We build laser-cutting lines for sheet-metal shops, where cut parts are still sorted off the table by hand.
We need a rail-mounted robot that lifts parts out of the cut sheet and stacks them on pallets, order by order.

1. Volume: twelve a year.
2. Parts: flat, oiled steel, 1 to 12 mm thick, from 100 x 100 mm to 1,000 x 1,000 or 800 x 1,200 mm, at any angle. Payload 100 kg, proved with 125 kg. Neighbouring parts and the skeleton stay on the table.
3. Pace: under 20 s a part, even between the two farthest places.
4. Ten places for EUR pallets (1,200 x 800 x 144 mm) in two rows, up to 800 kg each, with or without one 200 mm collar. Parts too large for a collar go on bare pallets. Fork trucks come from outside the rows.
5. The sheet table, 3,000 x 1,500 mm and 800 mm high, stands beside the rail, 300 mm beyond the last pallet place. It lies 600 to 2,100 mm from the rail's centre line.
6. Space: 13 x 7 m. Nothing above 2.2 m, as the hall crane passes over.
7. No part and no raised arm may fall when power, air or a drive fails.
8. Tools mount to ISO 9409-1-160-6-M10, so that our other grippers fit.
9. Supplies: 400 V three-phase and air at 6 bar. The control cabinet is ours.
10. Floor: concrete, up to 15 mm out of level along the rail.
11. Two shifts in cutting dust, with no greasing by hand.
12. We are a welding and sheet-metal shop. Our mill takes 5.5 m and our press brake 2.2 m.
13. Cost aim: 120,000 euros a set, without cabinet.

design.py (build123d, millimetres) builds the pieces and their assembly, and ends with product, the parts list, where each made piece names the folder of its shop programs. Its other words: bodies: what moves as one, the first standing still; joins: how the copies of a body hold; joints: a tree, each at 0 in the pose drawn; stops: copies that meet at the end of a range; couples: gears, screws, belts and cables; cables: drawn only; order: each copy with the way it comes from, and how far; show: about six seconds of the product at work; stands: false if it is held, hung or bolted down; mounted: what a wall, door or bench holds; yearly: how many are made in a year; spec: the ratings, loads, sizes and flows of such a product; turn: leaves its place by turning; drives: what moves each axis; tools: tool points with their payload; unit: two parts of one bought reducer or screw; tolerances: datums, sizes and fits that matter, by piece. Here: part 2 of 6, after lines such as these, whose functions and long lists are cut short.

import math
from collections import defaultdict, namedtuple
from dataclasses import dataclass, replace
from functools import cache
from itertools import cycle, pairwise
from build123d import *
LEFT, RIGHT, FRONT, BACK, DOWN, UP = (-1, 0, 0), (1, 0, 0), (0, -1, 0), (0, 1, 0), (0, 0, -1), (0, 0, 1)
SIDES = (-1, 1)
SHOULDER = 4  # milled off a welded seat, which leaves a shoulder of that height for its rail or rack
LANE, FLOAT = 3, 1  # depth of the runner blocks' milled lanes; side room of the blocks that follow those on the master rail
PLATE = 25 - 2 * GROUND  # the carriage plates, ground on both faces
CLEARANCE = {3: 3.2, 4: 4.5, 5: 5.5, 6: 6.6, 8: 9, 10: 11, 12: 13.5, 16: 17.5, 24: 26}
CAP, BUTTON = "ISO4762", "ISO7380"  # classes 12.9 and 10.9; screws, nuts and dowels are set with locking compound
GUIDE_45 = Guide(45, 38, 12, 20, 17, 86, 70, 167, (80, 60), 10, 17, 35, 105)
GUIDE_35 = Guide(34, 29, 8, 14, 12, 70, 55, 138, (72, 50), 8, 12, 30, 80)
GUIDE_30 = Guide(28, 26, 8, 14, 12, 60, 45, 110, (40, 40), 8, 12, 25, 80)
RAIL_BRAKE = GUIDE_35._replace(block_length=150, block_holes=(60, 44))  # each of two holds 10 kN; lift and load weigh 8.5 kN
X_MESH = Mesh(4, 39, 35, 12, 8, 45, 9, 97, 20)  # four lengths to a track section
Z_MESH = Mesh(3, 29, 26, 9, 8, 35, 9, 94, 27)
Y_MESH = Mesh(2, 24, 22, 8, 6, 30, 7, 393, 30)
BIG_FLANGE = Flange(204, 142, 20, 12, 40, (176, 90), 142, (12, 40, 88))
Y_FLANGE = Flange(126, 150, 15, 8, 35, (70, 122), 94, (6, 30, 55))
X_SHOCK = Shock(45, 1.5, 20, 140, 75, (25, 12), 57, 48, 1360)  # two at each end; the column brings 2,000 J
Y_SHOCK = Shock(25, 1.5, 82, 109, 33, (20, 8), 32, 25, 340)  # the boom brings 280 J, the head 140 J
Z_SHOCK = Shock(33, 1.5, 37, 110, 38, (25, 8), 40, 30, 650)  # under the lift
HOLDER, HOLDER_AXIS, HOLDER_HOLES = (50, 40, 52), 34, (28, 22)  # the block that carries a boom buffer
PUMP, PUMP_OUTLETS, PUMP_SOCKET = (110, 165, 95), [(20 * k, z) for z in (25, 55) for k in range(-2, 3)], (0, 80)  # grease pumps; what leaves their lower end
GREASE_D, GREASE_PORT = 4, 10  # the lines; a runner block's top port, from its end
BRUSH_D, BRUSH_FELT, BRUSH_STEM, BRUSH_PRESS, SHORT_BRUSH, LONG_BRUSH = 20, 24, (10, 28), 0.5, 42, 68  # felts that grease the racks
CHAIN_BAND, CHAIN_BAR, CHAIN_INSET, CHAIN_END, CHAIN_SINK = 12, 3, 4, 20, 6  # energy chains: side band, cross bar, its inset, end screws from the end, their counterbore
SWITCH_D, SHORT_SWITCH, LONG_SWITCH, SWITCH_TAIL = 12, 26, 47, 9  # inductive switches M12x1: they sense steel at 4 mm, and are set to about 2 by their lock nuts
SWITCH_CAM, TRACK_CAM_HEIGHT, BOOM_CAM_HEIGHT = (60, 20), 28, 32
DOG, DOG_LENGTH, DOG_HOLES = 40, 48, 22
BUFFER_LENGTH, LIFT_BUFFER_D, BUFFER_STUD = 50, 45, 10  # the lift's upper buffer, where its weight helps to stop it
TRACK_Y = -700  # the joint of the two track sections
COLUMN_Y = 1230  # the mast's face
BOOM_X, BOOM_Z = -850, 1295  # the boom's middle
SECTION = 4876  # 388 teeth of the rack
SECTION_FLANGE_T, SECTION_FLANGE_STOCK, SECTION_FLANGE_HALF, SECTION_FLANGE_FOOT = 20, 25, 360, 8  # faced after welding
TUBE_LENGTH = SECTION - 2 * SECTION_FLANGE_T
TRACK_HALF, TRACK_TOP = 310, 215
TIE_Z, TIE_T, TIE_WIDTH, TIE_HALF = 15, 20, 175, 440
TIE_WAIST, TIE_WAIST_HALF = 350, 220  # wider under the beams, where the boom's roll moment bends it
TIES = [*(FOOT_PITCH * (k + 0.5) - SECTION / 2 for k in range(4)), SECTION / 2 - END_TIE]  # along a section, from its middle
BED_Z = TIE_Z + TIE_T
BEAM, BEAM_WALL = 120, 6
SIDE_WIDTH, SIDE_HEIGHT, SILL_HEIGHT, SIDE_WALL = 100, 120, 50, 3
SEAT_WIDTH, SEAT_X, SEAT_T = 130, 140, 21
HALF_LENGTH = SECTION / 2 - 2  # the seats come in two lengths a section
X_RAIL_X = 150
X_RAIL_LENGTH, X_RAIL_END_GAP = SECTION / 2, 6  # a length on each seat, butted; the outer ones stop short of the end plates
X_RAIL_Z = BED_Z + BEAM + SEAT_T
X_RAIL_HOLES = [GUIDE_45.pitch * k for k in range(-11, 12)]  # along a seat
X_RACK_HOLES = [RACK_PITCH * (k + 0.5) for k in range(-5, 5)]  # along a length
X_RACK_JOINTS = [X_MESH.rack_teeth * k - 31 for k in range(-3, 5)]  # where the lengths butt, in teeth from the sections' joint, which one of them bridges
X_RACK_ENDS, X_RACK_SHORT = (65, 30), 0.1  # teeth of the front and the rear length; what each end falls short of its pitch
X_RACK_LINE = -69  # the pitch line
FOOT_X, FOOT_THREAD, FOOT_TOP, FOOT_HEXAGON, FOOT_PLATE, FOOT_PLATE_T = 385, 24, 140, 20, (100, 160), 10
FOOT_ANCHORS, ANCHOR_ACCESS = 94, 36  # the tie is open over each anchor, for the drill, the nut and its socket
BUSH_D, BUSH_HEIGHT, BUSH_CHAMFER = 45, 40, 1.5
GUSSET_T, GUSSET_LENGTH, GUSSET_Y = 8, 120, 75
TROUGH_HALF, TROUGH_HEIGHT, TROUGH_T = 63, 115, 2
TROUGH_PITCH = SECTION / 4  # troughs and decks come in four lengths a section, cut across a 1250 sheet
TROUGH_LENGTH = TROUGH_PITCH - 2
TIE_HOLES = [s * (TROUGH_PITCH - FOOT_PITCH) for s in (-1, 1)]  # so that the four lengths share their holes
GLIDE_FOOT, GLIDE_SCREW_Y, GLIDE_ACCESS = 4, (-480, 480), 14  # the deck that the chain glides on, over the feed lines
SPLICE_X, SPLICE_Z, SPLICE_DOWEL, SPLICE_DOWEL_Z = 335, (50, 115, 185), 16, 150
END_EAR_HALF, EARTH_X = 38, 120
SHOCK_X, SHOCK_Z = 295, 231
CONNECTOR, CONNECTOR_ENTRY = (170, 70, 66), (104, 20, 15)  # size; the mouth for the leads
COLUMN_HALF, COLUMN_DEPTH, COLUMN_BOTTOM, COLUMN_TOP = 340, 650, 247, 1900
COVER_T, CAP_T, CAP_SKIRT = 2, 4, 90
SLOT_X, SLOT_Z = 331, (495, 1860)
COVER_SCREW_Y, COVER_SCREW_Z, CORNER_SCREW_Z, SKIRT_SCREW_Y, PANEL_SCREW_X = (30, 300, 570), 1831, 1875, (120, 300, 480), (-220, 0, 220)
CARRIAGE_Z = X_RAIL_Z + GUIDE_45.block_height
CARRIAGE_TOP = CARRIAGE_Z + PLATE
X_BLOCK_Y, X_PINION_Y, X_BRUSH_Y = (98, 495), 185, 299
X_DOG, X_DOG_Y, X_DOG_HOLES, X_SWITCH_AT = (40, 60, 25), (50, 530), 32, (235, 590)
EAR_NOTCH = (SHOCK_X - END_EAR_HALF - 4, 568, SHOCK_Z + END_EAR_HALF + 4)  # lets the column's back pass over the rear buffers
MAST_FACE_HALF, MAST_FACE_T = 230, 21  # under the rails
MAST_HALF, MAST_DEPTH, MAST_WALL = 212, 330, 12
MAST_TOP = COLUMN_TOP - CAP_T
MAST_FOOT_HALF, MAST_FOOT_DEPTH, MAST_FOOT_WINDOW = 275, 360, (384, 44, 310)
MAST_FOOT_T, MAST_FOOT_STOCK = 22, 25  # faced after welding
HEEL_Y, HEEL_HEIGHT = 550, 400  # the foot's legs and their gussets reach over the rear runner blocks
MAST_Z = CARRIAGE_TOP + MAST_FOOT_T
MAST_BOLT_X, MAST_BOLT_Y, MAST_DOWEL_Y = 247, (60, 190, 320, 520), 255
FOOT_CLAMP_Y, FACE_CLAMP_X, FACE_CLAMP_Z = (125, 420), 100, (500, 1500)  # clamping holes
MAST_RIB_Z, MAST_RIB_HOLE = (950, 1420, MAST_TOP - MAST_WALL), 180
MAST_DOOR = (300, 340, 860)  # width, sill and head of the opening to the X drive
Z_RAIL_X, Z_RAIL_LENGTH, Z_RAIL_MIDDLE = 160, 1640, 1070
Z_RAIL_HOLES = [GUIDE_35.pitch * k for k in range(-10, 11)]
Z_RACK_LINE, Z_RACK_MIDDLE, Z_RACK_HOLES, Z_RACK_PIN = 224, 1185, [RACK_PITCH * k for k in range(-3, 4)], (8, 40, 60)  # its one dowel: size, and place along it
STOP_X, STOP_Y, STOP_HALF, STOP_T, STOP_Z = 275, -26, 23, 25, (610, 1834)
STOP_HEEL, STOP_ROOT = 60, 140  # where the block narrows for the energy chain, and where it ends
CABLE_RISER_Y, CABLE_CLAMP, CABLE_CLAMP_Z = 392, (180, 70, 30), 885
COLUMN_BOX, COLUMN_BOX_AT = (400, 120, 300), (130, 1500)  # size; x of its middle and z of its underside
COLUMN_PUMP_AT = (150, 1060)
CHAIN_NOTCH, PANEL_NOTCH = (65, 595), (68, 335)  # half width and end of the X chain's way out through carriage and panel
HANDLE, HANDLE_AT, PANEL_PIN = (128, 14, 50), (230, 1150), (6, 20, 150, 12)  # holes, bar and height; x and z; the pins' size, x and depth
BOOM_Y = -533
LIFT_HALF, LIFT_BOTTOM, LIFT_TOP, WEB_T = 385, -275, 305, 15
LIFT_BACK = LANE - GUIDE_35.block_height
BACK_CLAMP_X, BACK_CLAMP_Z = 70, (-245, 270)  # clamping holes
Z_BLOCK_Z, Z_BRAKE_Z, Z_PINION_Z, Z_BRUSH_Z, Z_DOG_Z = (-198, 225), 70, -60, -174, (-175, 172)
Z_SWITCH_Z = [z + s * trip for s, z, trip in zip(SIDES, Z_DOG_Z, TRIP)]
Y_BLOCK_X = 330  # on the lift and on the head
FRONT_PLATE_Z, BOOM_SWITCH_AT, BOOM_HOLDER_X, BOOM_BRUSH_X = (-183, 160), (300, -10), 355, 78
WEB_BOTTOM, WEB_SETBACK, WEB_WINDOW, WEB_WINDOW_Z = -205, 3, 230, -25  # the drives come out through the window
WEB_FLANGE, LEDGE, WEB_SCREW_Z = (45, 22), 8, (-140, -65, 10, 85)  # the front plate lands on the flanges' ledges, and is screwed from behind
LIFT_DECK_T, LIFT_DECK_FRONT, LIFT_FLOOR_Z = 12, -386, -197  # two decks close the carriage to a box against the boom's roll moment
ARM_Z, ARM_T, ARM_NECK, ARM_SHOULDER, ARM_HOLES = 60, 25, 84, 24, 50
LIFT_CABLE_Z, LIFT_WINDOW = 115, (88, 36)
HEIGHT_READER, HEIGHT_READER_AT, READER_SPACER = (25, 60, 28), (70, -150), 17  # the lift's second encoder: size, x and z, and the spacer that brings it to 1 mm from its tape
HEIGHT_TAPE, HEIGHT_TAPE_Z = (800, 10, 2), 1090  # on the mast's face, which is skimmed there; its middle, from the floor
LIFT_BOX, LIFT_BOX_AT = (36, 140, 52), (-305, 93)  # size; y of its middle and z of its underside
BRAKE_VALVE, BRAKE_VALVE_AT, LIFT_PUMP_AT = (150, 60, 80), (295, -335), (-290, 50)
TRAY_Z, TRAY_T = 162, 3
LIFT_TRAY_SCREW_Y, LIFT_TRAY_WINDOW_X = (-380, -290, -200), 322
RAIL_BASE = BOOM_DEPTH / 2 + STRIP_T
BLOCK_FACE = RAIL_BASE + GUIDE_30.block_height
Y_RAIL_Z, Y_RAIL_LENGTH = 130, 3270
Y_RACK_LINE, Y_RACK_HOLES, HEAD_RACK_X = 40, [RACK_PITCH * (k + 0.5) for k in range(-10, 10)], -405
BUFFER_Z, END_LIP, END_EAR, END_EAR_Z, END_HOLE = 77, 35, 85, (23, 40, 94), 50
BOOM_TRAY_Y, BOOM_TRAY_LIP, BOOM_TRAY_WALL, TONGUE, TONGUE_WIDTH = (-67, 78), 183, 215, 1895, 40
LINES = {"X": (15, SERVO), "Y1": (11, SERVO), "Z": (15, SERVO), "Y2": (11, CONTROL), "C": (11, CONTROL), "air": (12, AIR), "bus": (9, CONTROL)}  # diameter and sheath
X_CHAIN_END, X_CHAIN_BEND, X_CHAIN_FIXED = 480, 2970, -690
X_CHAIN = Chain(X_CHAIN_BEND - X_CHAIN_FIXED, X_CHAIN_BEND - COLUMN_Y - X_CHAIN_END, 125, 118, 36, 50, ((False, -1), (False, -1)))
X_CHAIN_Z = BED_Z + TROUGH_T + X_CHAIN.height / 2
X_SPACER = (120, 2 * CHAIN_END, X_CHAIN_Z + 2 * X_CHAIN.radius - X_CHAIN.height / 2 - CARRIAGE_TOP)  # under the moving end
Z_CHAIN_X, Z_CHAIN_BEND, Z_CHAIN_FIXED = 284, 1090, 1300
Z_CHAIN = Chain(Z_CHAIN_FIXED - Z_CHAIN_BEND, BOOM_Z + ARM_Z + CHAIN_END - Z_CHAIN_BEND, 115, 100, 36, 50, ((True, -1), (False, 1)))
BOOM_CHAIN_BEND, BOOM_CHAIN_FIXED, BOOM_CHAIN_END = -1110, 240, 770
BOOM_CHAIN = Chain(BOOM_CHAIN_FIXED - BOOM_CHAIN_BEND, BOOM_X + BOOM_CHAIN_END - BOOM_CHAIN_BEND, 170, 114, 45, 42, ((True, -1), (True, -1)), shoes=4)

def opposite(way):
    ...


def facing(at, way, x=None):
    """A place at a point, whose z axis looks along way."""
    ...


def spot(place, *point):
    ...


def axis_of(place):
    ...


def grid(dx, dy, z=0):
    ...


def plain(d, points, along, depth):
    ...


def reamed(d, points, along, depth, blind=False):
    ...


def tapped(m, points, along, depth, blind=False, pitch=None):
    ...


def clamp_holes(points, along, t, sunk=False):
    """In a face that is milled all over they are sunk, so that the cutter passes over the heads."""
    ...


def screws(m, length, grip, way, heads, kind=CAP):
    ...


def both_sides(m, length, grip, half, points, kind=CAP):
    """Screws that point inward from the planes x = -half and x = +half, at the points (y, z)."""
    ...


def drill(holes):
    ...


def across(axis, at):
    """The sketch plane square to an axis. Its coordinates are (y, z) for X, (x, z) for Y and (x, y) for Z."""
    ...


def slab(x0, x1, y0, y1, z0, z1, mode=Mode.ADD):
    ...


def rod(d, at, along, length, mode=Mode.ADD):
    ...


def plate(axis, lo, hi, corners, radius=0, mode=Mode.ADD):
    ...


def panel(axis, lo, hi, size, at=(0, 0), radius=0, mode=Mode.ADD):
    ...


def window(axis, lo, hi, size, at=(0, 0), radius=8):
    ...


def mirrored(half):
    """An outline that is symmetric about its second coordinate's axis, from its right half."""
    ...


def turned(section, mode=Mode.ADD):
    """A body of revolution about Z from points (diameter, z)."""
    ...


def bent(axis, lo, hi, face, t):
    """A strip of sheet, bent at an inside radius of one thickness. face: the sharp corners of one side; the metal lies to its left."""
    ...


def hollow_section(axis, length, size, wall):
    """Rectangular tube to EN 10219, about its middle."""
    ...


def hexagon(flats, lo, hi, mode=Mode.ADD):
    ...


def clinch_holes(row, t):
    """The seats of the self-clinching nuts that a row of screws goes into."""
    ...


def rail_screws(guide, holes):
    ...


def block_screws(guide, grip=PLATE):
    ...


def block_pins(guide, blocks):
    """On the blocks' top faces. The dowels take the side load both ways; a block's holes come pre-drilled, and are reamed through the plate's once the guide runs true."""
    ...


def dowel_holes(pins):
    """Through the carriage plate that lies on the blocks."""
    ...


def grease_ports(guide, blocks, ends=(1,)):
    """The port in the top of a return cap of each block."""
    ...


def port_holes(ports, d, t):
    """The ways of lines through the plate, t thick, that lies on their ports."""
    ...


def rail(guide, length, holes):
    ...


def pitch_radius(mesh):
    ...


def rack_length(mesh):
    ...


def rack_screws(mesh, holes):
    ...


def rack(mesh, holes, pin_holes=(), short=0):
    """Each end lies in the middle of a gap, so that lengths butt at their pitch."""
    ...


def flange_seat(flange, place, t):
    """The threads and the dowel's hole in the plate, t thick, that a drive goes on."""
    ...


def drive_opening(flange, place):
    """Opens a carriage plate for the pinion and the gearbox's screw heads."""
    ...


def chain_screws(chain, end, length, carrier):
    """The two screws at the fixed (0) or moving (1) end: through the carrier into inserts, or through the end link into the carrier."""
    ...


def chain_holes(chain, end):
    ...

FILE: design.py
def side_by_side(chain, names):
    """Each line's diameter, finish and place across a chain."""
    gap = (chain.width - 2 * CHAIN_BAND - sum(LINES[n][0] for n in names)) / (len(names) + 1)
    edge = CHAIN_BAND - chain.width / 2
    for name in names:
        d, finish = LINES[name]
        yield name, d, finish, edge + gap + d / 2
        edge += gap + d


@cache
def whole_chain(chain):
    r, h, bar = chain.radius, chain.height, chain.height / 2 - CHAIN_INSET - CHAIN_BAR / 2
    links = [Location((x, s * r)) for s, run in zip(SIDES, chain) for x in range(int(run) - CHAIN_END, chain.pitch // 2, -chain.pitch)]
    count = round(math.pi * r / chain.pitch)
    links += [Rot(0, 0, 180 * (k + 0.5) / count) * Pos(0, r) for k in range(count)]
    with BuildPart() as part:
        with BuildSketch(Plane.XY.offset(-chain.width / 2), Plane.XY.offset(chain.width / 2 - CHAIN_BAND)):
            Circle(r + h / 2)
            Circle(r - h / 2, mode=Mode.SUBTRACT)
            Rectangle(2 * r, 4 * r, align=(Align.MIN, Align.CENTER), mode=Mode.SUBTRACT)
            for s, run in zip(SIDES, chain):
                with Locations((0, s * r)):
                    Rectangle(run, h, align=(Align.MIN, Align.CENTER))
        extrude(amount=CHAIN_BAND)
        if chain.shoes:
            band = math.copysign(chain.width / 2, chain.shoes)
            for s, run in zip(SIDES, chain):
                panel("Z", *sorted((band, band + chain.shoes)), (run, h / 2), (run / 2, s * r))
        drill(chain_holes(chain, 0) + chain_holes(chain, 1))
        with Locations(*(link * Pos(0, s * bar) for link in links for s in SIDES)):
            Box(0.45 * chain.pitch, CHAIN_BAR, chain.width - 2 * CHAIN_BAND + 2)
    return part.part


@cache
def make_chain(chain, moving):
    r, h = chain.radius, chain.height
    with BuildPart() as part:
        add(whole_chain(chain))
        slab(-r - h, chain.moving + 1, h / 2 - r + 1, r + h, -chain.width, chain.width, Mode.INTERSECT if moving else Mode.SUBTRACT)
    return part.part


# ---------------------------------------------------------------- stops, switches and boxes


@cache
def make_lift_buffer():
    d = LIFT_BUFFER_D
    with BuildPart() as buffer:
        turned([(0, -BUFFER_STUD), (8, -BUFFER_STUD), (8, 0), (d, 0), (d, 0.8 * BUFFER_LENGTH), (0.8 * d, BUFFER_LENGTH), (0, BUFFER_LENGTH)])
    return buffer.part


@cache
def make_shock_absorber(shock):
    """Its lock ring bears on z = 0."""
    with BuildPart() as buffer:
        rod(shock.d, (0, 0, -shock.nose), UP, shock.body)
        rod(shock.ring, (0, 0, 0), UP, 7)
        rod(shock.d // 3, (0, 0, -shock.nose), DOWN, shock.rod)
        rod(shock.cap[0], (0, 0, -shock.nose - shock.rod), UP, shock.cap[1])
    return buffer.part


def holder_screws(grip=PLATE):
    return screws(8, 35, grip, UP, grid(*HOLDER_HOLES, -grip))


IN_HOLDER = facing((-HOLDER[0] / 2, 0, HOLDER_AXIS), LEFT)
HOLDER_DRILLING = holder_screws().tapped() + tapped(Y_SHOCK.d, [spot(IN_HOLDER, 0, 0, 0)], RIGHT, HOLDER[0], pitch=Y_SHOCK.pitch)


@cache
def make_buffer_holder():
    """It stands on a carriage plate; its buffer looks along +x."""
    with BuildPart() as holder:
        panel("Z", 0, HOLDER[2], HOLDER[:2])
        drill(HOLDER_DRILLING)
    return holder.part


@cache
def make_limit_switch(thread):
    """Its sensing face at z = 0, its lock nut at the thread's end, its lead at the top."""
    with BuildPart() as switch:
        rod(SWITCH_D, (0, 0, 0), UP, thread)
        hexagon(17, thread, thread + 4)
        rod(SWITCH_D - 2, (0, 0, thread), UP, SWITCH_TAIL)
    return switch.part


def switch_cam(height):
    """Along x, standing on z = 0."""
    with BuildPart() as cam:
        panel("Y", -SWITCH_CAM[1] / 2, SWITCH_CAM[1] / 2, (SWITCH_CAM[0], height), (0, height / 2))
    return cam.part


@cache
def make_track_cam():
    return switch_cam(TRACK_CAM_HEIGHT)


@cache
def make_boom_cam():
    return switch_cam(BOOM_CAM_HEIGHT)


DOG_SCREWS = screws(8, 40, PLATE, UP, [(s * DOG_HOLES / 2, 0, -PLATE) for s in SIDES])
DOG_DRILLING = DOG_SCREWS.tapped()


@cache
def make_stop_dog():
    with BuildPart() as dog:
        panel("Z", 0, DOG_LENGTH, (DOG, DOG))
        drill(DOG_DRILLING)
    return dog.part


def housing(size, holes, lid=6):
    """A bought box, standing on z = 0, with the seam of its lid."""
    with BuildPart() as box:
        panel("Z", 0, size[2], size[:2], radius=4)
        with BuildSketch(Plane.XY.offset(size[2] - lid)):
            Rectangle(size[0] + 2, size[1] + 2)
            RectangleRounded(size[0] - 2, size[1] - 2, 3, mode=Mode.SUBTRACT)
        extrude(amount=1, mode=Mode.SUBTRACT)
        drill(holes)
    return box.part


def hold_down(m, length, size, dx, dy):
    """Two screws down through a bought box."""
    return screws(m, length, size[2], DOWN, [(s * dx / 2, s * dy / 2, size[2]) for s in SIDES])


# ---------------------------------------------------------------- lubrication: column, lift and head each have a pump for their blocks and racks

PUMP_SCREWS = hold_down(6, 110, PUMP, 70, 130)


@cache
def make_grease_pump():
    with BuildPart() as pump:
        add(housing(PUMP, PUMP_SCREWS.clear(), 20))
        window("Z", PUMP[2] - 2, PUMP[2], (30, 90))  # shows the cartridge
    return pump.part


def off_teeth(mesh):
    """From a rack's pitch line to the axis of its brush."""
    return mesh.module + BRUSH_D / 2 - BRUSH_PRESS


def brush_hole(at, t=PLATE):
    return tapped(BRUSH_STEM[0], [spot(at, 0, 0, 0)], opposite(axis_of(at)), t, pitch=1)


@cache
def make_rack_brush(reach):
    """It stands on a carriage plate, and is fed through its stem."""
    with BuildPart() as brush:
        rod(BRUSH_STEM[0], (0, 0, 0), DOWN, BRUSH_STEM[1])
        hexagon(14, 0, reach - BRUSH_FELT)
        rod(BRUSH_D, (0, 0, reach), DOWN, BRUSH_FELT)
    return brush.part


# ================================================================ track

TRACK = Pos(0, TRACK_Y, 0)
SECTIONS = [TRACK * Rot(0, 0, turn) * Pos(0, SECTION / 2, 0) for turn in (0, 180)]
HALVES = [Rot(0, 0, 0), Rot(0, 0, 180)]
ALONG_TRACK = Rot(0, 0, 90)
SEAT = Pos(-SEAT_X, 0, BED_Z + BEAM)
X_RAIL = Pos(-X_RAIL_X, 0, X_RAIL_Z) * ALONG_TRACK
X_RACK = facing((X_RACK_LINE, 0, X_RAIL_Z + X_MESH.size), DOWN, BACK)
X_TOOTH = math.pi * X_MESH.module
X_RAILS = [TRACK * half * X_RAIL * Pos(s * X_RAIL_LENGTH / 2, 0, 0) for half in HALVES for s in SIDES]
X_END_RAILS = [TRACK * half * X_RAIL * end * Pos((3 * X_RAIL_LENGTH - X_RAIL_END_GAP) / 2, 0, 0) for half in HALVES for end in HALVES]
X_RACK_LENGTHS = [Pos(X_TOOTH * (a + b) / 2, 0, 0) for a, b in pairwise(X_RACK_JOINTS)]  # the whole ones
SEAT_RACK_HOLES = [y for y in (X_TOOTH * X_RACK_JOINTS[3] + SECTION / 4 * (k - 0.5) + hole for k in range(3) for hole in X_RACK_HOLES) if abs(y) < HALF_LENGTH / 2]


def whole_track(holes):
    """The holes of the four seats under a rail."""
    return [(k - 1.5) * SECTION / 2 + y for k in range(4) for y in holes]


SEAT_DRILLING = [h for row in (rail_screws(GUIDE_45, X_RAIL_HOLES).on(X_RAIL), rack_screws(X_MESH, SEAT_RACK_HOLES).on(X_RACK)) for h in row.seen_from(SEAT).tapped(SEAT_T)]
SEAT_SHOULDERS = (SEAT_X - X_RAIL_X + GUIDE_45.width / 2, SEAT_X + X_RACK_LINE - X_MESH.line)  # for the rail's side, and for the rack's back
LENGTHS = [Pos(0, s * SECTION / 4, 0) for s in SIDES]  # the seats of a section
TROUGHS = [Pos(0, (k - 1.5) * TROUGH_PITCH, 0) for k in range(4)]  # of a section; a trough or deck has the holes of all four
TROUGH_SCREWS = screws(6, 12, TROUGH_T, DOWN, [(0, tie + y, BED_Z + TROUGH_T) for tie in TIES for y in TIE_HOLES], BUTTON)
GLIDE_SCREWS = both_sides(5, 10, TROUGH_T, TROUGH_HALF, [(y, X_CHAIN_Z) for y in GLIDE_SCREW_Y], BUTTON)
GLIDE_DRILLING = clinch_holes(GLIDE_SCREWS, TROUGH_T)
TIE_DRILLING = tapped(6, [(0, y, TIE_T) for y in TIE_HOLES], DOWN, TIE_T)
BUSH_DRILLING = tapped(FOOT_THREAD, [(0, 0, BUSH_HEIGHT)], DOWN, BUSH_HEIGHT)
SPLICE_BOLTS = screws(16, 60, 2 * SECTION_FLANGE_T, FRONT, [(s * SPLICE_X, SECTION_FLANGE_T, z) for s in SIDES for z in SPLICE_Z])
SPLICE_DOWELS = [(s * SPLICE_X, 0, SPLICE_DOWEL_Z) for s in SIDES]
SECTION_FLANGE_DRILLING = SPLICE_BOLTS.clear(skip=SECTION_FLANGE_T) + reamed(SPLICE_DOWEL, SPLICE_DOWELS, FRONT, SECTION_FLANGE_T)
TUBE_ENDS = ((X_RAIL_X, BED_Z + BEAM / 2), (TRACK_HALF - SIDE_WIDTH / 2, BED_Z + SILL_HEIGHT / 2), (TRACK_HALF - SIDE_WIDTH / 2, TRACK_TOP - SIDE_HEIGHT / 2))
SECTION_FLANGE_VENTS = clamp_holes([(s * x, 0, z) for s in SIDES for x, z in TUBE_ENDS], FRONT, SECTION_FLANGE_T, True)
CONNECTOR_AT = facing((0, SECTION_FLANGE_T, X_CHAIN_Z), BACK, RIGHT)
CONNECTOR_SCREWS = hold_down(6, 80, CONNECTOR, 146, 44)
EARTH_SCREW = screws(8, 16, 0, FRONT, [(EARTH_X, SECTION_FLANGE_T, X_CHAIN_Z)])
SHOCKS = [(s * SHOCK_X, SECTION_FLANGE_T, SHOCK_Z) for s in SIDES]
END_PLATE_DRILLING = [
    *tapped(X_SHOCK.d, SHOCKS, FRONT, SECTION_FLANGE_T, pitch=X_SHOCK.pitch),
    *CONNECTOR_SCREWS.on(CONNECTOR_AT).tapped(SECTION_FLANGE_T),
    *EARTH_SCREW.tapped(SECTION_FLANGE_T),
]
X_CHAIN_AT = facing((0, X_CHAIN_BEND, X_CHAIN_Z + X_CHAIN.radius), LEFT, FRONT)
X_CHAIN_FIXED_SCREWS = chain_screws(X_CHAIN, 0, 40, TROUGH_T).on(X_CHAIN_AT)
TROUGH_DRILLING = X_CHAIN_FIXED_SCREWS.seen_from(SECTIONS[0] * TROUGHS[0]).clear(skip=X_CHAIN_FIXED_SCREWS.grip, depth=TROUGH_T)


@cache
def make_rail_beam():
    with BuildPart() as beam:
        hollow_section("Y", TUBE_LENGTH, (BEAM, BEAM), BEAM_WALL)
    return beam.part


@cache
def make_side_tube():
    with BuildPart() as tube:
        hollow_section("Y", TUBE_LENGTH, (SIDE_WIDTH, SIDE_HEIGHT), SIDE_WALL)
    return tube.part


@cache
def make_sill_tube():
    with BuildPart() as tube:
        hollow_section("Y", TUBE_LENGTH, (SIDE_WIDTH, SILL_HEIGHT), SIDE_WALL)
    return tube.part


@cache
def make_rail_seat():
    with BuildPart() as seat:
        panel("Z", 0, SEAT_T, (SEAT_WIDTH, HALF_LENGTH))
        slab(*SEAT_SHOULDERS, -HALF_LENGTH / 2, HALF_LENGTH / 2, SEAT_T, SEAT_T + SHOULDER)
        drill(SEAT_DRILLING)
    return seat.part


@cache
def make_cross_tie():
    quarter = [(TIE_WAIST_HALF, TIE_WAIST / 2), (TRACK_HALF - 5, TIE_WIDTH / 2), (TIE_HALF, TIE_WIDTH / 2)]
    with BuildPart() as tie:
        plate("Z", 0, TIE_T, mirrored([*((x, -y) for x, y in quarter), *reversed(quarter)]), 10)
        drill(plain(CLEARANCE[FOOT_THREAD], [(s * FOOT_X, 0, 0) for s in SIDES], UP, TIE_T) + plain(ANCHOR_ACCESS, grid(2 * FOOT_X, FOOT_ANCHORS), UP, TIE_T) + TIE_DRILLING)
    return tie.part


@cache
def make_foot_gusset():
    toe, relief = 8, 6
    with BuildPart() as gusset:
        plate("Y", -GUSSET_T / 2, GUSSET_T / 2, [(relief, 0), (GUSSET_LENGTH, 0), (GUSSET_LENGTH, toe), (2 * toe, SILL_HEIGHT), (0, SILL_HEIGHT), (0, relief)])
    return gusset.part


@cache
def make_foot_bush():
    with BuildPart() as bush:
        rod(BUSH_D, (0, 0, 0), UP, BUSH_HEIGHT)
        chamfer(bush.edges().filter_by(GeomType.CIRCLE).sort_by(Axis.Z)[-1], BUSH_CHAMFER)
        drill(BUSH_DRILLING)
    return bush.part


@cache
def make_levelling_foot():
    with BuildPart() as foot:
        panel("Z", 0, FOOT_PLATE_T, FOOT_PLATE, radius=10)
        rod(FOOT_THREAD, (0, 0, 0), UP, FOOT_TOP - FOOT_HEXAGON)
        hexagon(17, FOOT_TOP - FOOT_HEXAGON, FOOT_TOP)
        drill(plain(18, [(0, s * FOOT_ANCHORS / 2, 0) for s in SIDES], UP, FOOT_PLATE_T))  # M16 floor anchors
    return foot.part


@cache
def make_section_flange():
    seat, trough = SEAT_X + SEAT_WIDTH / 2 + 2, TROUGH_HALF + 3
    with BuildPart() as flange:
        plate("Y", -SECTION_FLANGE_T, 0, mirrored([(SECTION_FLANGE_HALF, SECTION_FLANGE_FOOT), (SECTION_FLANGE_HALF, TRACK_TOP), (seat, TRACK_TOP), (seat, BED_Z + BEAM - 1), (trough, BED_Z + BEAM - 1), (trough, BED_Z - 1)]), 2)
        drill(SECTION_FLANGE_DRILLING + SECTION_FLANGE_VENTS)
    return flange.part


@cache
def make_track_end_plate():
    """At the track's rear end, the chain's bend passes through its notch."""
    outer, inner, top = SHOCK_X + END_EAR_HALF, SHOCK_X - END_EAR_HALF, SHOCK_Z + END_EAR_HALF
    half = [(SECTION_FLANGE_HALF, SECTION_FLANGE_FOOT), (SECTION_FLANGE_HALF, TRACK_TOP), (outer, TRACK_TOP), (outer, top), (inner, top), (inner, TRACK_TOP), (TROUGH_HALF, TRACK_TOP), (TROUGH_HALF, BED_Z + TROUGH_T)]
    with BuildPart() as end:
        plate("Y", 0, SECTION_FLANGE_T, mirrored(half), 8)
        drill(SPLICE_BOLTS.clear() + END_PLATE_DRILLING)
    return end.part


def over_ties(*hole):
    """Holes in one length for the trough's screws."""
    return sorted({h for at in TROUGHS for h in TROUGH_SCREWS.seen_from(at).clear(*hole) if abs(h.at[1]) < TROUGH_LENGTH / 2})


@cache
def make_chain_trough():
    top = BED_Z + TROUGH_HEIGHT
    with BuildPart() as trough:
        bent("Y", -TROUGH_LENGTH / 2, TROUGH_LENGTH / 2, [(-TROUGH_HALF, top), (-TROUGH_HALF, BED_Z), (TROUGH_HALF, BED_Z), (TROUGH_HALF, top)], TROUGH_T)
        drill(over_ties() + GLIDE_SCREWS.clear() + TROUGH_DRILLING)
    return trough.part


@cache
def make_glide_deck():
    """Level with the chain's lower run, it carries the upper run where there is no lower one, and covers the feed lines."""
    half, foot, top = TROUGH_HALF - TROUGH_T, BED_Z + TROUGH_T + GLIDE_FOOT, BED_Z + TROUGH_T + X_CHAIN.height
    with BuildPart() as deck:
        bent("Y", -TROUGH_LENGTH / 2, TROUGH_LENGTH / 2, [(half, foot), (half, top), (-half, top), (-half, foot)], TROUGH_T)
        drill(over_ties(GLIDE_ACCESS, -X_CHAIN.height, TROUGH_T) + GLIDE_DRILLING)
    return deck.part


@cache
def make_x_rail():
    return rail(GUIDE_45, X_RAIL_LENGTH, X_RAIL_HOLES)


@cache
def make_x_end_rail():
    return rail(GUIDE_45, X_RAIL_LENGTH - X_RAIL_END_GAP, [x + X_RAIL_END_GAP / 2 for x in X_RAIL_HOLES])


def x_rack_end(side, joint, teeth):
    """The length at the front (-1) or the rear (1), which is cut short at its outer end."""
    mesh = X_MESH._replace(rack_teeth=teeth)
    shift = side * (rack_length(X_MESH) - rack_length(mesh)) / 2
    holes = [x + shift for x in X_RACK_HOLES if abs(x + shift) < rack_length(mesh) / 2]
    return Pos(X_TOOTH * (joint + side * teeth / 2), 0, 0) * rack(mesh, holes, short=X_RACK_SHORT)


@cache
def make_x_rack_set():
    """Nine separate lengths that butt, sold as a set that is matched for pitch."""
    whole = rack(X_MESH, X_RACK_HOLES, short=X_RACK_SHORT)
    ends = map(x_rack_end, SIDES, (X_RACK_JOINTS[0], X_RACK_JOINTS[-1]), X_RACK_ENDS)
    return Compound([length.solid() for length in (*(at * whole for at in X_RACK_LENGTHS), *ends)])


@cache
def make_base_connector():
    with BuildPart() as connector:
        add(housing(CONNECTOR, CONNECTOR_SCREWS.clear(), 30))
        window("Z", 0, CONNECTOR_ENTRY[2], CONNECTOR_ENTRY[:2], radius=4)
        panel("Z", CONNECTOR[2], CONNECTOR[2] + 12, (120, 44), radius=4)  # the collar that takes the cabinet's plug
        window("Z", CONNECTOR[2] - 10, CONNECTOR[2] + 12, (112, 36), radius=2)
        slab(20, 26, 13, 19, CONNECTOR[2] - 10, CONNECTOR[2] + 12)  # its key
    return connector.part


# ================================================================ column

COLUMN = Pos(0, COLUMN_Y, 0)
X_BLOCKS = [Pos(s * X_RAIL_X, y, X_RAIL_Z) * ALONG_TRACK for s in SIDES for y in X_BLOCK_Y]
X_DRIVE = facing((X_RACK_LINE + pitch_radius(X_MESH), X_PINION_Y, CARRIAGE_TOP + BIG_FLANGE.thickness), DOWN, BACK)
X_PORTS, X_BRUSH = grease_ports(GUIDE_45, X_BLOCKS), facing((X_RACK_LINE + off_teeth(X_MESH), X_BRUSH_Y, CARRIAGE_Z), DOWN)
X_DOGS = [Pos(s * SHOCK_X, y, CARRIAGE_Z) for s in SIDES for y in X_DOG_Y]
X_DOG_SCREWS = screws(10, 40, PLATE, DOWN, [(0, s * X_DOG_HOLES / 2, PLATE) for s in SIDES])
X_DOG_DRILLING = X_DOG_SCREWS.tapped(X_DOG[2])
X_SWITCHES = [Pos(s * X_SWITCH_AT[0], X_SWITCH_AT[1], CARRIAGE_TOP - SHORT_SWITCH) for s in SIDES]
X_CHAIN_SCREWS = chain_screws(X_CHAIN, 1, 60, 0).on(X_CHAIN_AT).seen_from(COLUMN).past(X_SPACER[2])
X_SPACER_AT = Pos(0, X_CHAIN_END + CHAIN_END, CARRIAGE_TOP)
X_SPACER_DRILLING = X_CHAIN_SCREWS.seen_from(X_SPACER_AT).clear(skip=X_CHAIN_SCREWS.grip - X_SPACER[2])
MAST_BOLTS = screws(16, 45, MAST_FOOT_T, DOWN, [(s * MAST_BOLT_X, y, MAST_Z) for s in SIDES for y in MAST_BOLT_Y])
MAST_DOWELS, MAST_DOWEL_DEPTH = [(s * MAST_BOLT_X, MAST_DOWEL_Y) for s in SIDES], 15
COLUMN_PUMP = facing((COLUMN_PUMP_AT[0], MAST_DEPTH + MAST_WALL, COLUMN_PUMP_AT[1]), BACK, LEFT)
SKIRT_Z = CARRIAGE_Z + PLATE / 2
SKIRT_SCREWS = both_sides(6, 12, COVER_T, COLUMN_HALF, [(y, SKIRT_Z) for y in SKIRT_SCREW_Y], BUTTON)
COVER_SCREWS = both_sides(6, 12, COVER_T, COLUMN_HALF, [*((y, COVER_SCREW_Z) for y in COVER_SCREW_Y), (COVER_SCREW_Y[0], CORNER_SCREW_Z)], BUTTON)
PANEL_SCREWS = [screws(6, 12, COVER_T, FRONT, [(x, COLUMN_DEPTH, z) for x in xs], BUTTON) for z, xs in ((SKIRT_Z, PANEL_SCREW_X[::2]), (COVER_SCREW_Z, PANEL_SCREW_X))]
PANEL_PINS = [(s * PANEL_PIN[2], COLUMN_DEPTH - COVER_T, SKIRT_Z) for s in SIDES]  # the panel hangs on them while its screws go in
HANDLES = [facing((s * HANDLE_AT[0], COLUMN_DEPTH, HANDLE_AT[1]), BACK, UP) for s in SIDES]
HANDLE_SCREWS = screws(6, 12, COVER_T, UP, [(s * HANDLE[0] / 2, 0, -COVER_T) for s in SIDES], BUTTON)
MAST_RIBS = [Pos(0, (MAST_FACE_T + MAST_DEPTH) / 2, z) for z in MAST_RIB_Z]
CAP_SCREWS = screws(6, 16, CAP_T, DOWN, grid(320, 230, MAST_WALL + CAP_T), BUTTON)
MAST_RIB_DRILLING = CAP_SCREWS.tapped(MAST_WALL)
CAP_DRILLING = clinch_holes(COVER_SCREWS, CAP_T) + clinch_holes(PANEL_SCREWS[1], CAP_T)
Z_RAILS = [facing((s * Z_RAIL_X, 0, Z_RAIL_MIDDLE), FRONT, UP) for s in SIDES]
Z_RACK = facing((Z_RACK_LINE, -Z_MESH.size, Z_RACK_MIDDLE), BACK, UP)
Z_RAIL_SCREWS = rail_screws(GUIDE_35, Z_RAIL_HOLES).on(*Z_RAILS)
Z_RACK_SCREWS = rack_screws(Z_MESH, Z_RACK_HOLES).on(Z_RACK)
Z_RACK_PIN_AT = Pos(Z_RACK_PIN[2], Z_MESH.hole - Z_MESH.line, 0)
Z_RAIL_SHOULDER, Z_RACK_SHOULDER = Z_RAIL_X - GUIDE_35.width / 2, Z_RACK_LINE - Z_MESH.line
MAST_LANES = [(-MAST_FACE_HALF, -Z_RAIL_SHOULDER), (Z_RAIL_SHOULDER, Z_RAIL_SHOULDER + GUIDE_35.width + 3), (Z_RACK_SHOULDER, MAST_FACE_HALF)]
MAST_FACE_DRILLING = Z_RAIL_SCREWS.tapped(MAST_FACE_T) + Z_RACK_SCREWS.tapped(MAST_FACE_T) + reamed(Z_RACK_PIN[0], [spot(Z_RACK * Z_RACK_PIN_AT, 0, 0, Z_MESH.size)], BACK, MAST_FACE_T)
MAST_FOOT_DRILLING = MAST_BOLTS.clear() + reamed(12, [(x, y, MAST_Z) for x, y in MAST_DOWELS], DOWN, MAST_FOOT_T)
MAST_FOOT_CLAMPS = clamp_holes([(s * MAST_BOLT_X, y, CARRIAGE_TOP) for s in SIDES for y in FOOT_CLAMP_Y], UP, MAST_FOOT_T, True)
MAST_FACE_CLAMPS = clamp_holes([(s * FACE_CLAMP_X, -SHOULDER, z) for s in SIDES for z in FACE_CLAMP_Z], BACK, MAST_FACE_T + SHOULDER)
STOP_DRILLING = tapped(8, [(0, 0, STOP_T)], DOWN, STOP_T)
LOWER_STOP_DRILLING = tapped(Z_SHOCK.d, [(0, 0, STOP_T)], DOWN, STOP_T, pitch=Z_SHOCK.pitch)
Z_CHAIN_AT = facing((Z_CHAIN_X, MAST_DEPTH - Z_CHAIN.height / 2 - Z_CHAIN.radius, Z_CHAIN_BEND), RIGHT, UP)
Z_CHAIN_FIXED_SCREWS = chain_screws(Z_CHAIN, 0, 25, MAST_WALL).on(Z_CHAIN_AT)
COLUMN_BOX_PLACE = Pos(COLUMN_BOX_AT[0], MAST_DEPTH + MAST_WALL + COLUMN_BOX[1] / 2, COLUMN_BOX_AT[1])
COLUMN_BOX_SCREWS = screws(8, 130, COLUMN_BOX[1], FRONT, [(x, COLUMN_BOX[1] / 2, z) for x in (-170, 40) for z in (30, 260)])
X_RISER = COLUMN_BOX_AT[0] - COLUMN_BOX[0] / 2 + 9  # the X motor's cable, down from the box
CABLE_CLAMP_AT = Pos(0, MAST_DEPTH + MAST_WALL, CABLE_CLAMP_Z)
CABLE_CLAMP_SCREWS = screws(6, 80, CABLE_CLAMP[1], FRONT, [(s * (CABLE_CLAMP[0] / 2 - 10), CABLE_CLAMP[1], CABLE_CLAMP[2] / 2) for s in SIDES])
MAST_BACK_DRILLING = Z_CHAIN_FIXED_SCREWS.clear() + [h for row in (COLUMN_BOX_SCREWS.on(COLUMN_BOX_PLACE), CABLE_CLAMP_SCREWS.on(CABLE_CLAMP_AT), PUMP_SCREWS.on(COLUMN_PUMP)) for h in row.tapped(MAST_WALL)]

CARRIAGE_DRILLING = [
    *block_screws(GUIDE_45).on(*X_BLOCKS).clear(),
    *flange_seat(BIG_FLANGE, X_DRIVE, PLATE),
    *X_DOG_SCREWS.on(*X_DOGS).clear(),
    *X_CHAIN_SCREWS.tapped(),
    *MAST_BOLTS.tapped(PLATE),
    *SKIRT_SCREWS.tapped(),
    *PANEL_SCREWS[0].tapped(),
    *reamed(12, [(x, y, CARRIAGE_TOP) for x, y in MAST_DOWELS], DOWN, MAST_DOWEL_DEPTH + 1, True),
    *reamed(PANEL_PIN[0], PANEL_PINS, FRONT, PANEL_PIN[3] + 1, True),
    *port_holes(X_PORTS, GREASE_D, PLATE),
    *brush_hole(X_BRUSH),
    *tapped(SWITCH_D, [spot(at, 0, 0, SHORT_SWITCH) for at in X_SWITCHES], DOWN, PLATE, pitch=1),
]


@cache
def make_x_carriage():
    half, back, (x, y, _) = COLUMN_HALF - COVER_T, COLUMN_DEPTH - COVER_T, EAR_NOTCH
    with BuildPart() as carriage:
        plate("Z", CARRIAGE_Z, CARRIAGE_TOP, mirrored([(half, MAST_FACE_T), (half, y), (x, y), (x, back), (CHAIN_NOTCH[0], back), CHAIN_NOTCH]), 5)
        drive_opening(BIG_FLANGE, X_DRIVE)
        drill(CARRIAGE_DRILLING)
    return carriage.part


@cache
def make_travel_dog():
    with BuildPart() as dog:
        panel("Z", -X_DOG[2], 0, X_DOG[:2])
        drill(X_DOG_DRILLING)
    return dog.part


@cache
def make_chain_spacer():
    with BuildPart() as spacer:
        panel("Z", 0, X_SPACER[2], X_SPACER[:2])
        drill(X_SPACER_DRILLING)
    return spacer.part


@cache
def make_mast_foot():
    width, front, back = MAST_FOOT_WINDOW
    with BuildPart() as foot:
        plate("Z", CARRIAGE_TOP, MAST_Z, mirrored([(MAST_FOOT_HALF, MAST_FACE_T), (MAST_FOOT_HALF, HEEL_Y), (width / 2, HEEL_Y), (width / 2, MAST_FOOT_DEPTH)]), 10)
        window("Z", CARRIAGE_TOP, MAST_Z, (width, back - front), (0, (front + back) / 2), 10)
        drill(MAST_FOOT_DRILLING + MAST_FOOT_CLAMPS)
    return foot.part


@cache
def make_mast_face():
    with BuildPart() as face:
        slab(-MAST_FACE_HALF, MAST_FACE_HALF, -SHOULDER, MAST_FACE_T, COLUMN_BOTTOM, MAST_TOP)
        for lane in MAST_LANES:
            slab(*lane, -SHOULDER, 0, COLUMN_BOTTOM, MAST_TOP, Mode.SUBTRACT)
        drill(MAST_FACE_DRILLING + MAST_FACE_CLAMPS)
    return face.part


@cache
def make_mast_side():
    with BuildPart() as side:
        slab(-MAST_WALL / 2, MAST_WALL / 2, MAST_FACE_T, MAST_DEPTH, MAST_Z, MAST_TOP)
    return side.part


@cache
def make_mast_heel():
    back, toe, relief = MAST_DEPTH + MAST_WALL, HEEL_Y - 15, 12
    corners = [(back + relief, 0), (toe, 0), (toe, 2 * relief), (back + 2 * relief, HEEL_HEIGHT), (back, HEEL_HEIGHT), (back, relief)]
    with BuildPart() as heel:
        plate("X", -MAST_WALL / 2, MAST_WALL / 2, [(y, MAST_Z + z) for y, z in corners])
    return heel.part


@cache
def make_mast_rib():
    with BuildPart() as rib:
        panel("Z", 0, MAST_WALL, (2 * (MAST_HALF - MAST_WALL), MAST_DEPTH - MAST_FACE_T))
        chamfer(rib.edges().filter_by(Axis.Z), 15)  # room for the corner seams
        rod(MAST_RIB_HOLE, (0, 0, 0), UP, MAST_WALL, Mode.SUBTRACT)
        drill(MAST_RIB_DRILLING)
    return rib.part


@cache
def make_mast_back():
    half, ear, (width, sill, head) = MAST_HALF - MAST_WALL / 2, Z_CHAIN_X + Z_CHAIN.width / 2 + 2, MAST_DOOR
    with BuildPart() as back:
        plate("Y", MAST_DEPTH, MAST_DEPTH + MAST_WALL, [(-half, MAST_Z), (half, MAST_Z), (half, Z_CHAIN_FIXED - 120), (ear, Z_CHAIN_FIXED - 50), (ear, Z_CHAIN_FIXED), (half, Z_CHAIN_FIXED), (half, MAST_TOP), (-half, MAST_TOP)])
        window("Y", MAST_DEPTH, MAST_DEPTH + MAST_WALL, (width, head - sill), (0, (head + sill) / 2), 40)
        drill(MAST_BACK_DRILLING)
    return back.part


def stop_block(holes):
    """It reaches round the face's edge and along the mast's side; the lift rests on the lower one while its motor is changed."""
    edge, side, back, root, relief = MAST_FACE_HALF - STOP_X, MAST_HALF - STOP_X, MAST_FACE_T - STOP_Y, STOP_ROOT - STOP_Y, 8
    with BuildPart() as block:
        plate("Z", 0, STOP_T, [(-STOP_HALF, -STOP_HALF), (STOP_HALF, -STOP_HALF), (STOP_HALF, back), (edge, STOP_HEEL - STOP_Y), (edge, root), (side, root), (side, back + relief), (side + relief, back), (edge, back), (edge, 0)])
        drill(holes)
    return block.part


@cache
def make_stop_block():
    return stop_block(STOP_DRILLING)


@cache
def make_lower_stop_block():
    return stop_block(LOWER_STOP_DRILLING)


def column_cover(side):
    """The cover on the left (-1) or right (+1) of the mast, with its screw holes."""
    face = [(MAST_FACE_HALF + 1, 0), (COLUMN_HALF, 0), (COLUMN_HALF, COLUMN_DEPTH)]
    bent("Z", COLUMN_BOTTOM, MAST_TOP, [(side * x, y) for x, y in face][::side], COVER_T)
    drill([h for h in SKIRT_SCREWS.clear() + COVER_SCREWS.clear() if h.at[0] * side > 0])


@cache
def make_left_cover():
    with BuildPart() as cover:
        column_cover(-1)
    return cover.part


@cache
def make_right_cover():
    with BuildPart() as cover:
        column_cover(1)
        window("Y", 0, COVER_T, (2 * (SLOT_X - MAST_FACE_HALF), SLOT_Z[1] - SLOT_Z[0]), (MAST_FACE_HALF, sum(SLOT_Z) / 2), 5)
    return cover.part


@cache
def make_service_panel():
    half, (x, _, z) = COLUMN_HALF - COVER_T - 0.5, EAR_NOTCH
    with BuildPart() as door:
        plate("Y", COLUMN_DEPTH - COVER_T, COLUMN_DEPTH, mirrored([PANEL_NOTCH, (PANEL_NOTCH[0], COLUMN_BOTTOM), (x, COLUMN_BOTTOM), (x, z), (half, z), (half, MAST_TOP)]))
        with BuildSketch(across("Y", COLUMN_DEPTH)):  # vents behind the X motor
            with Locations((0, sum(MAST_DOOR[1:]) / 2)):
                with GridLocations(140, 40, 2, 6):
                    SlotOverall(110, 8)
        extrude(amount=COVER_T, mode=Mode.SUBTRACT)
        drill([h for row in (*PANEL_SCREWS, HANDLE_SCREWS.on(*HANDLES)) for h in row.clear()] + plain(CLEARANCE[PANEL_PIN[0]], PANEL_PINS, BACK, COVER_T))
    return door.part


@cache
def make_bow_handle():
    span, d, height = HANDLE
    with BuildPart() as handle:
        panel("Y", -d / 2, d / 2, (span + d, 2 * height), radius=1.5 * d)
        window("Y", -d / 2, d / 2, (span - d, 2 * (height - d)), radius=d / 2)
        split(bisect_by=Plane.XY)
        fillet([e for e in handle.edges() if e.center().Z > 1 and abs(e.tangent_at(0.5).Y) < 0.5], d / 4)
        drill(HANDLE_SCREWS.tapped())
    return handle.part


@cache
def make_column_cap():
    half, back, hem, bend = COLUMN_HALF - COVER_T, COLUMN_DEPTH - COVER_T, COLUMN_TOP - CAP_SKIRT, 2 * CAP_T
    with BuildPart() as cap:
        bent("Y", bend, back - bend, [(half, hem), (half, COLUMN_TOP), (-half, COLUMN_TOP), (-half, hem)], CAP_T)
        bent("X", bend - half, half - bend, [(back, hem), (back, COLUMN_TOP), (0, COLUMN_TOP)], CAP_T)
        drill(CAP_SCREWS.on(MAST_RIBS[-1]).clear() + CAP_DRILLING)
    return cap.part


@cache
def make_z_rail():
    return rail(GUIDE_35, Z_RAIL_LENGTH, Z_RAIL_HOLES)


@cache
def make_z_rack():
    return rack(Z_MESH, Z_RACK_HOLES, reamed(Z_RACK_PIN[0], [spot(Z_RACK_PIN_AT, 0, 0, 0)], UP, Z_MESH.size))


@cache
def make_column_box():
    return housing(COLUMN_BOX, COLUMN_BOX_SCREWS.clear())


@cache
def make_cable_clamp():
    width, depth, height = CABLE_CLAMP
    lines = [(LINES["X"][0], X_RISER), *((d, -offset) for _, d, _, offset in side_by_side(X_CHAIN, list(LINES)))]
    with BuildPart() as clamp:
        panel("Z", 0, height, (width, depth), (0, depth / 2), 3)
        drill([h for d, x in lines for h in plain(d, [(x, CABLE_RISER_Y - MAST_DEPTH - MAST_WALL, 0)], UP, height)] + CABLE_CLAMP_SCREWS.clear())
    return clamp.part


# ================================================================ lift

LIFT = COLUMN * Pos(0, 0, BOOM_Z)
LIFT_FRONT = BOOM_Y + BLOCK_FACE - LANE  # the front plate's face, between its lanes
FRONT_BACK = LIFT_FRONT + PLATE
Z_BLOCKS = [facing((s * Z_RAIL_X, 0, z), FRONT, UP) for s in SIDES for z in Z_BLOCK_Z]
Z_BRAKES = [facing((s * Z_RAIL_X, 0, Z_BRAKE_Z), FRONT, UP) for s in SIDES]
Z_DRIVE = facing((Z_RACK_LINE + pitch_radius(Z_MESH), LIFT_BACK - PLATE - BIG_FLANGE.thickness, Z_PINION_Z), BACK, UP)
Z_DOGS = [facing((STOP_X, LIFT_BACK, z), BACK, RIGHT) for z in Z_DOG_Z]
Z_PORTS, BRAKE_PORTS = grease_ports(GUIDE_35, Z_BLOCKS), [at * Pos(0, 0, RAIL_BRAKE.block_height) for at in Z_BRAKES]
Z_BRUSH = facing((Z_RACK_LINE + off_teeth(Z_MESH), LIFT_BACK, Z_BRUSH_Z), BACK)
Z_SWITCHES = [facing((STOP_X, LIFT_BACK - PLATE + SHORT_SWITCH, z), FRONT) for z in Z_SWITCH_Z]
Y_PINION_Z = Y_RACK_LINE + pitch_radius(Y_MESH)
BOOM_BLOCKS = [facing((s * Y_BLOCK_X, BOOM_Y + RAIL_BASE, k * Y_RAIL_Z), BACK, RIGHT) for s in SIDES for k in SIDES]
BOOM_DRIVE = facing((0, FRONT_BACK + Y_FLANGE.thickness, Y_PINION_Z), FRONT, RIGHT)
BOOM_HOLDERS = [facing((s * BOOM_HOLDER_X, LIFT_FRONT, s * BUFFER_Z), FRONT, (s, 0, 0)) for s in SIDES]
INWARD = (1, 1, -1, -1)  # the ends at which the four blocks of boom or head are greased
BOOM_PORTS, BOOM_BRUSH = grease_ports(GUIDE_30, BOOM_BLOCKS, INWARD), facing((BOOM_BRUSH_X, LIFT_FRONT, Y_RACK_LINE + off_teeth(Y_MESH)), FRONT)
BOOM_SWITCHES = [facing((s * BOOM_SWITCH_AT[0], FRONT_BACK - LONG_SWITCH, BOOM_SWITCH_AT[1]), BACK) for s in SIDES]
BACK_LANES = [(s * Z_RAIL_X - GUIDE_35.block_width / 2 - FLOAT * (s < 0), s * Z_RAIL_X + GUIDE_35.block_width / 2 + FLOAT) for s in SIDES]  # the right rail is the master
FRONT_LANES = [(FRONT_PLATE_Z[0], FLOAT - Y_RAIL_Z + GUIDE_30.block_width / 2), (Y_RAIL_Z - GUIDE_30.block_width / 2, FRONT_PLATE_Z[1])]  # and here the upper one
FRONT_HALF, WEB_FLANGE_X = LIFT_HALF + WEB_T + WEB_FLANGE[0], LIFT_HALF + WEB_T + WEB_FLANGE[0] / 2
WEB_FLANGES = [Pos(s * WEB_FLANGE_X, 0, 0) for s in SIDES]
WEB_SCREWS = screws(12, 40, WEB_FLANGE[1], FRONT, [(0, FRONT_BACK + WEB_FLANGE[1], z) for z in WEB_SCREW_Z])
WEB_FLANGE_DRILLING = WEB_SCREWS.clear()
LIFT_DECKS = [Pos(0, 0, z) for z in (LIFT_FLOOR_Z, TRAY_Z - LIFT_DECK_T)]
ARM_SCREWS = screws(12, 45, PLATE, BACK, [(Z_CHAIN_X + s * ARM_HOLES / 2, LIFT_BACK - PLATE, ARM_Z) for s in SIDES])
Z_CHAIN_SCREWS = chain_screws(Z_CHAIN, 1, 40, 0).on(COLUMN * Z_CHAIN_AT).seen_from(LIFT)
ARM_AT = Pos(Z_CHAIN_X, LIFT_BACK, ARM_Z)
ARM_LENGTH = MAST_DEPTH - Z_CHAIN.height - 2 * Z_CHAIN.radius - LIFT_BACK
ARM_DRILLING = ARM_SCREWS.seen_from(ARM_AT).tapped() + Z_CHAIN_SCREWS.seen_from(ARM_AT).tapped()
LIFT_BOX_PLACE = Pos(LIFT_HALF - LIFT_BOX[0] / 2, *LIFT_BOX_AT)
LIFT_BOX_SCREWS = screws(6, 25, WEB_T, LEFT, [(LIFT_BOX[0] / 2 + WEB_T, s * 50, LIFT_BOX[2] / 2) for s in SIDES])
LIFT_PUMP = facing((LIFT_PUMP_AT[0], LIFT_BACK - PLATE, LIFT_PUMP_AT[1]), FRONT, RIGHT)
HEIGHT_TAPE_AT = facing((HEIGHT_READER_AT[0], -SHOULDER, HEIGHT_TAPE_Z), FRONT, UP)  # on the column
READER_AT = facing((HEIGHT_READER_AT[0], LIFT_BACK, HEIGHT_READER_AT[1]), BACK, RIGHT)
READER_SCREWS = screws(5, 50, PLATE + READER_SPACER, UP, [(0, s * 15, -PLATE) for s in SIDES])
READER_SPACER_DRILLING = READER_SCREWS.clear(skip=PLATE)
READER_DRILLING = READER_SCREWS.tapped()
BRAKE_VALVE_PLACE = Pos(*BRAKE_VALVE_AT, LIFT_FLOOR_Z + LIFT_DECK_T)
BRAKE_VALVE_SCREWS = screws(6, 25, LIFT_DECK_T, UP, [(s * 50, 0, -LIFT_DECK_T) for s in SIDES])
LIFT_DECK_DRILLING = BRAKE_VALVE_SCREWS.on(BRAKE_VALVE_PLACE).seen_from(LIFT_DECKS[0]).clear()
LIFT_TRAY_SCREWS = screws(6, 16, TRAY_T, DOWN, [(s * (LIFT_HALF + WEB_T / 2), y, TRAY_Z + TRAY_T) for s in SIDES for y in LIFT_TRAY_SCREW_Y], BUTTON)
GUARD_SCREWS = screws(6, 16, TRAY_T, DOWN, [(x, LIFT_BACK - PLATE / 2, LIFT_TOP + TRAY_T) for x in (-340, 0, 340)], BUTTON)
BOOM_CHAIN_Y = BOOM_TRAY_Y[1] - TRAY_T - BOOM_CHAIN.height / 2  # of the moving run, on the boom
BOOM_CHAIN_Z = TRAY_Z + TRAY_T + BOOM_CHAIN.shoes + BOOM_CHAIN.width / 2
BOOM_CHAIN_AT = facing((BOOM_CHAIN_BEND, BOOM_Y + BOOM_CHAIN_Y + BOOM_CHAIN.radius, BOOM_CHAIN_Z), DOWN, RIGHT)
BOOM_CHAIN_FIXED_Y = BOOM_Y + BOOM_CHAIN_Y + 2 * BOOM_CHAIN.radius
BOOM_CHAIN_FIXED_SCREWS = chain_screws(BOOM_CHAIN, 0, 16, TRAY_T).on(BOOM_CHAIN_AT)
LIFT_TRAY_WINDOW = (LIFT_TRAY_WINDOW_X, BOOM_CHAIN_FIXED_Y - 6)
RIGHT_WEB = Pos(LIFT_HALF + WEB_T / 2, 0, 0)
Z_BLOCK_SCREWS, Z_BRAKE_SCREWS, BOOM_BLOCK_SCREWS = (block_screws(guide, PLATE - LANE).on(*places) for guide, places in ((GUIDE_35, Z_BLOCKS), (RAIL_BRAKE, Z_BRAKES), (GUIDE_30, BOOM_BLOCKS)))
Z_BLOCK_PINS, BOOM_BLOCK_PINS = block_pins(GUIDE_35, Z_BLOCKS), block_pins(GUIDE_30, BOOM_BLOCKS)
BACK_PLATE_DRILLING = [
    *Z_BLOCK_SCREWS.clear(),
    *dowel_holes(Z_BLOCK_PINS),
    *Z_BRAKE_SCREWS.clear(),
    *flange_seat(BIG_FLANGE, Z_DRIVE, PLATE),
    *DOG_SCREWS.on(*Z_DOGS).clear(),
    *ARM_SCREWS.clear(),
    *READER_SCREWS.on(READER_AT).clear(depth=PLATE),
    *GUARD_SCREWS.tapped(),
    *PUMP_SCREWS.on(LIFT_PUMP).tapped(PLATE),
    *port_holes(Z_PORTS, GREASE_D, PLATE - LANE),
    *port_holes(BRAKE_PORTS, 7, PLATE - LANE - 1),
    *brush_hole(Z_BRUSH),
    *tapped(SWITCH_D, [spot(at, 0, 0, SHORT_SWITCH) for at in Z_SWITCHES], BACK, PLATE, pitch=1),
]
BACK_PLATE_CLAMPS = clamp_holes([(s * BACK_CLAMP_X, LIFT_BACK, z) for s in SIDES for z in BACK_CLAMP_Z], FRONT, PLATE)
FRONT_PLATE_DRILLING = [
    *BOOM_BLOCK_SCREWS.clear(),
    *dowel_holes(BOOM_BLOCK_PINS),
    *flange_seat(Y_FLANGE, BOOM_DRIVE, PLATE),
    *holder_screws().on(*BOOM_HOLDERS).clear(),
    *WEB_SCREWS.on(*WEB_FLANGES).tapped(PLATE),
    *port_holes(BOOM_PORTS, GREASE_D, PLATE - LANE),
    *brush_hole(BOOM_BRUSH),
    *tapped(SWITCH_D, [spot(at, 0, 0, LONG_SWITCH) for at in BOOM_SWITCHES], FRONT, PLATE, pitch=1),
]
WEB_DRILLING = LIFT_BOX_SCREWS.on(LIFT_BOX_PLACE).seen_from(RIGHT_WEB).clear() + LIFT_TRAY_SCREWS.only(slice(3, None)).seen_from(RIGHT_WEB).tapped()
LIFT_TRAY_DRILLING = BOOM_CHAIN_FIXED_SCREWS.clear()


@cache
def make_lift_back_plate():
    with BuildPart() as back:
        slab(-LIFT_HALF, LIFT_HALF, LIFT_BACK - PLATE, LIFT_BACK, LIFT_BOTTOM, LIFT_TOP)
        fillet(back.edges().filter_by(Axis.Y), 8)
        for lane in BACK_LANES:
            slab(*lane, LIFT_BACK - LANE, LIFT_BACK, LIFT_BOTTOM, LIFT_TOP, Mode.SUBTRACT)
        drive_opening(BIG_FLANGE, Z_DRIVE)
        window("Y", LIFT_BACK - PLATE, LIFT_BACK, LIFT_WINDOW, (Z_CHAIN_X, LIFT_CABLE_Z), 6)
        window("Y", LIFT_BACK - PLATE, LIFT_BACK, (220, 260), (0, 10), 40)  # lightening
        drill(BACK_PLATE_DRILLING + BACK_PLATE_CLAMPS)
    return back.part


@cache
def make_lift_front_plate():
    with BuildPart() as front:
        plate("Y", LIFT_FRONT, FRONT_BACK, mirrored([(FRONT_HALF, z) for z in FRONT_PLATE_Z]), 8)
        for lane in FRONT_LANES:
            slab(-FRONT_HALF, FRONT_HALF, LIFT_FRONT, LIFT_FRONT + LANE, *lane, Mode.SUBTRACT)
        drive_opening(Y_FLANGE, BOOM_DRIVE)
        for s in SIDES:  # lightening
            window("Y", LIFT_FRONT, FRONT_BACK, (160, 170), (s * 175, 0), 30)
        drill(FRONT_PLATE_DRILLING)
    return front.part


@cache
def make_lift_web():
    front = FRONT_BACK + WEB_SETBACK
    with BuildPart() as web:
        plate("X", -WEB_T / 2, WEB_T / 2, [(front, WEB_BOTTOM), (LIFT_BACK, WEB_BOTTOM), (LIFT_BACK, TRAY_Z), (front, TRAY_Z)], 6)
        window("X", -WEB_T / 2, WEB_T / 2, (WEB_WINDOW, WEB_WINDOW), ((front + LIFT_BACK) / 2, WEB_WINDOW_Z), 25)
        drill(WEB_DRILLING)
    return web.part
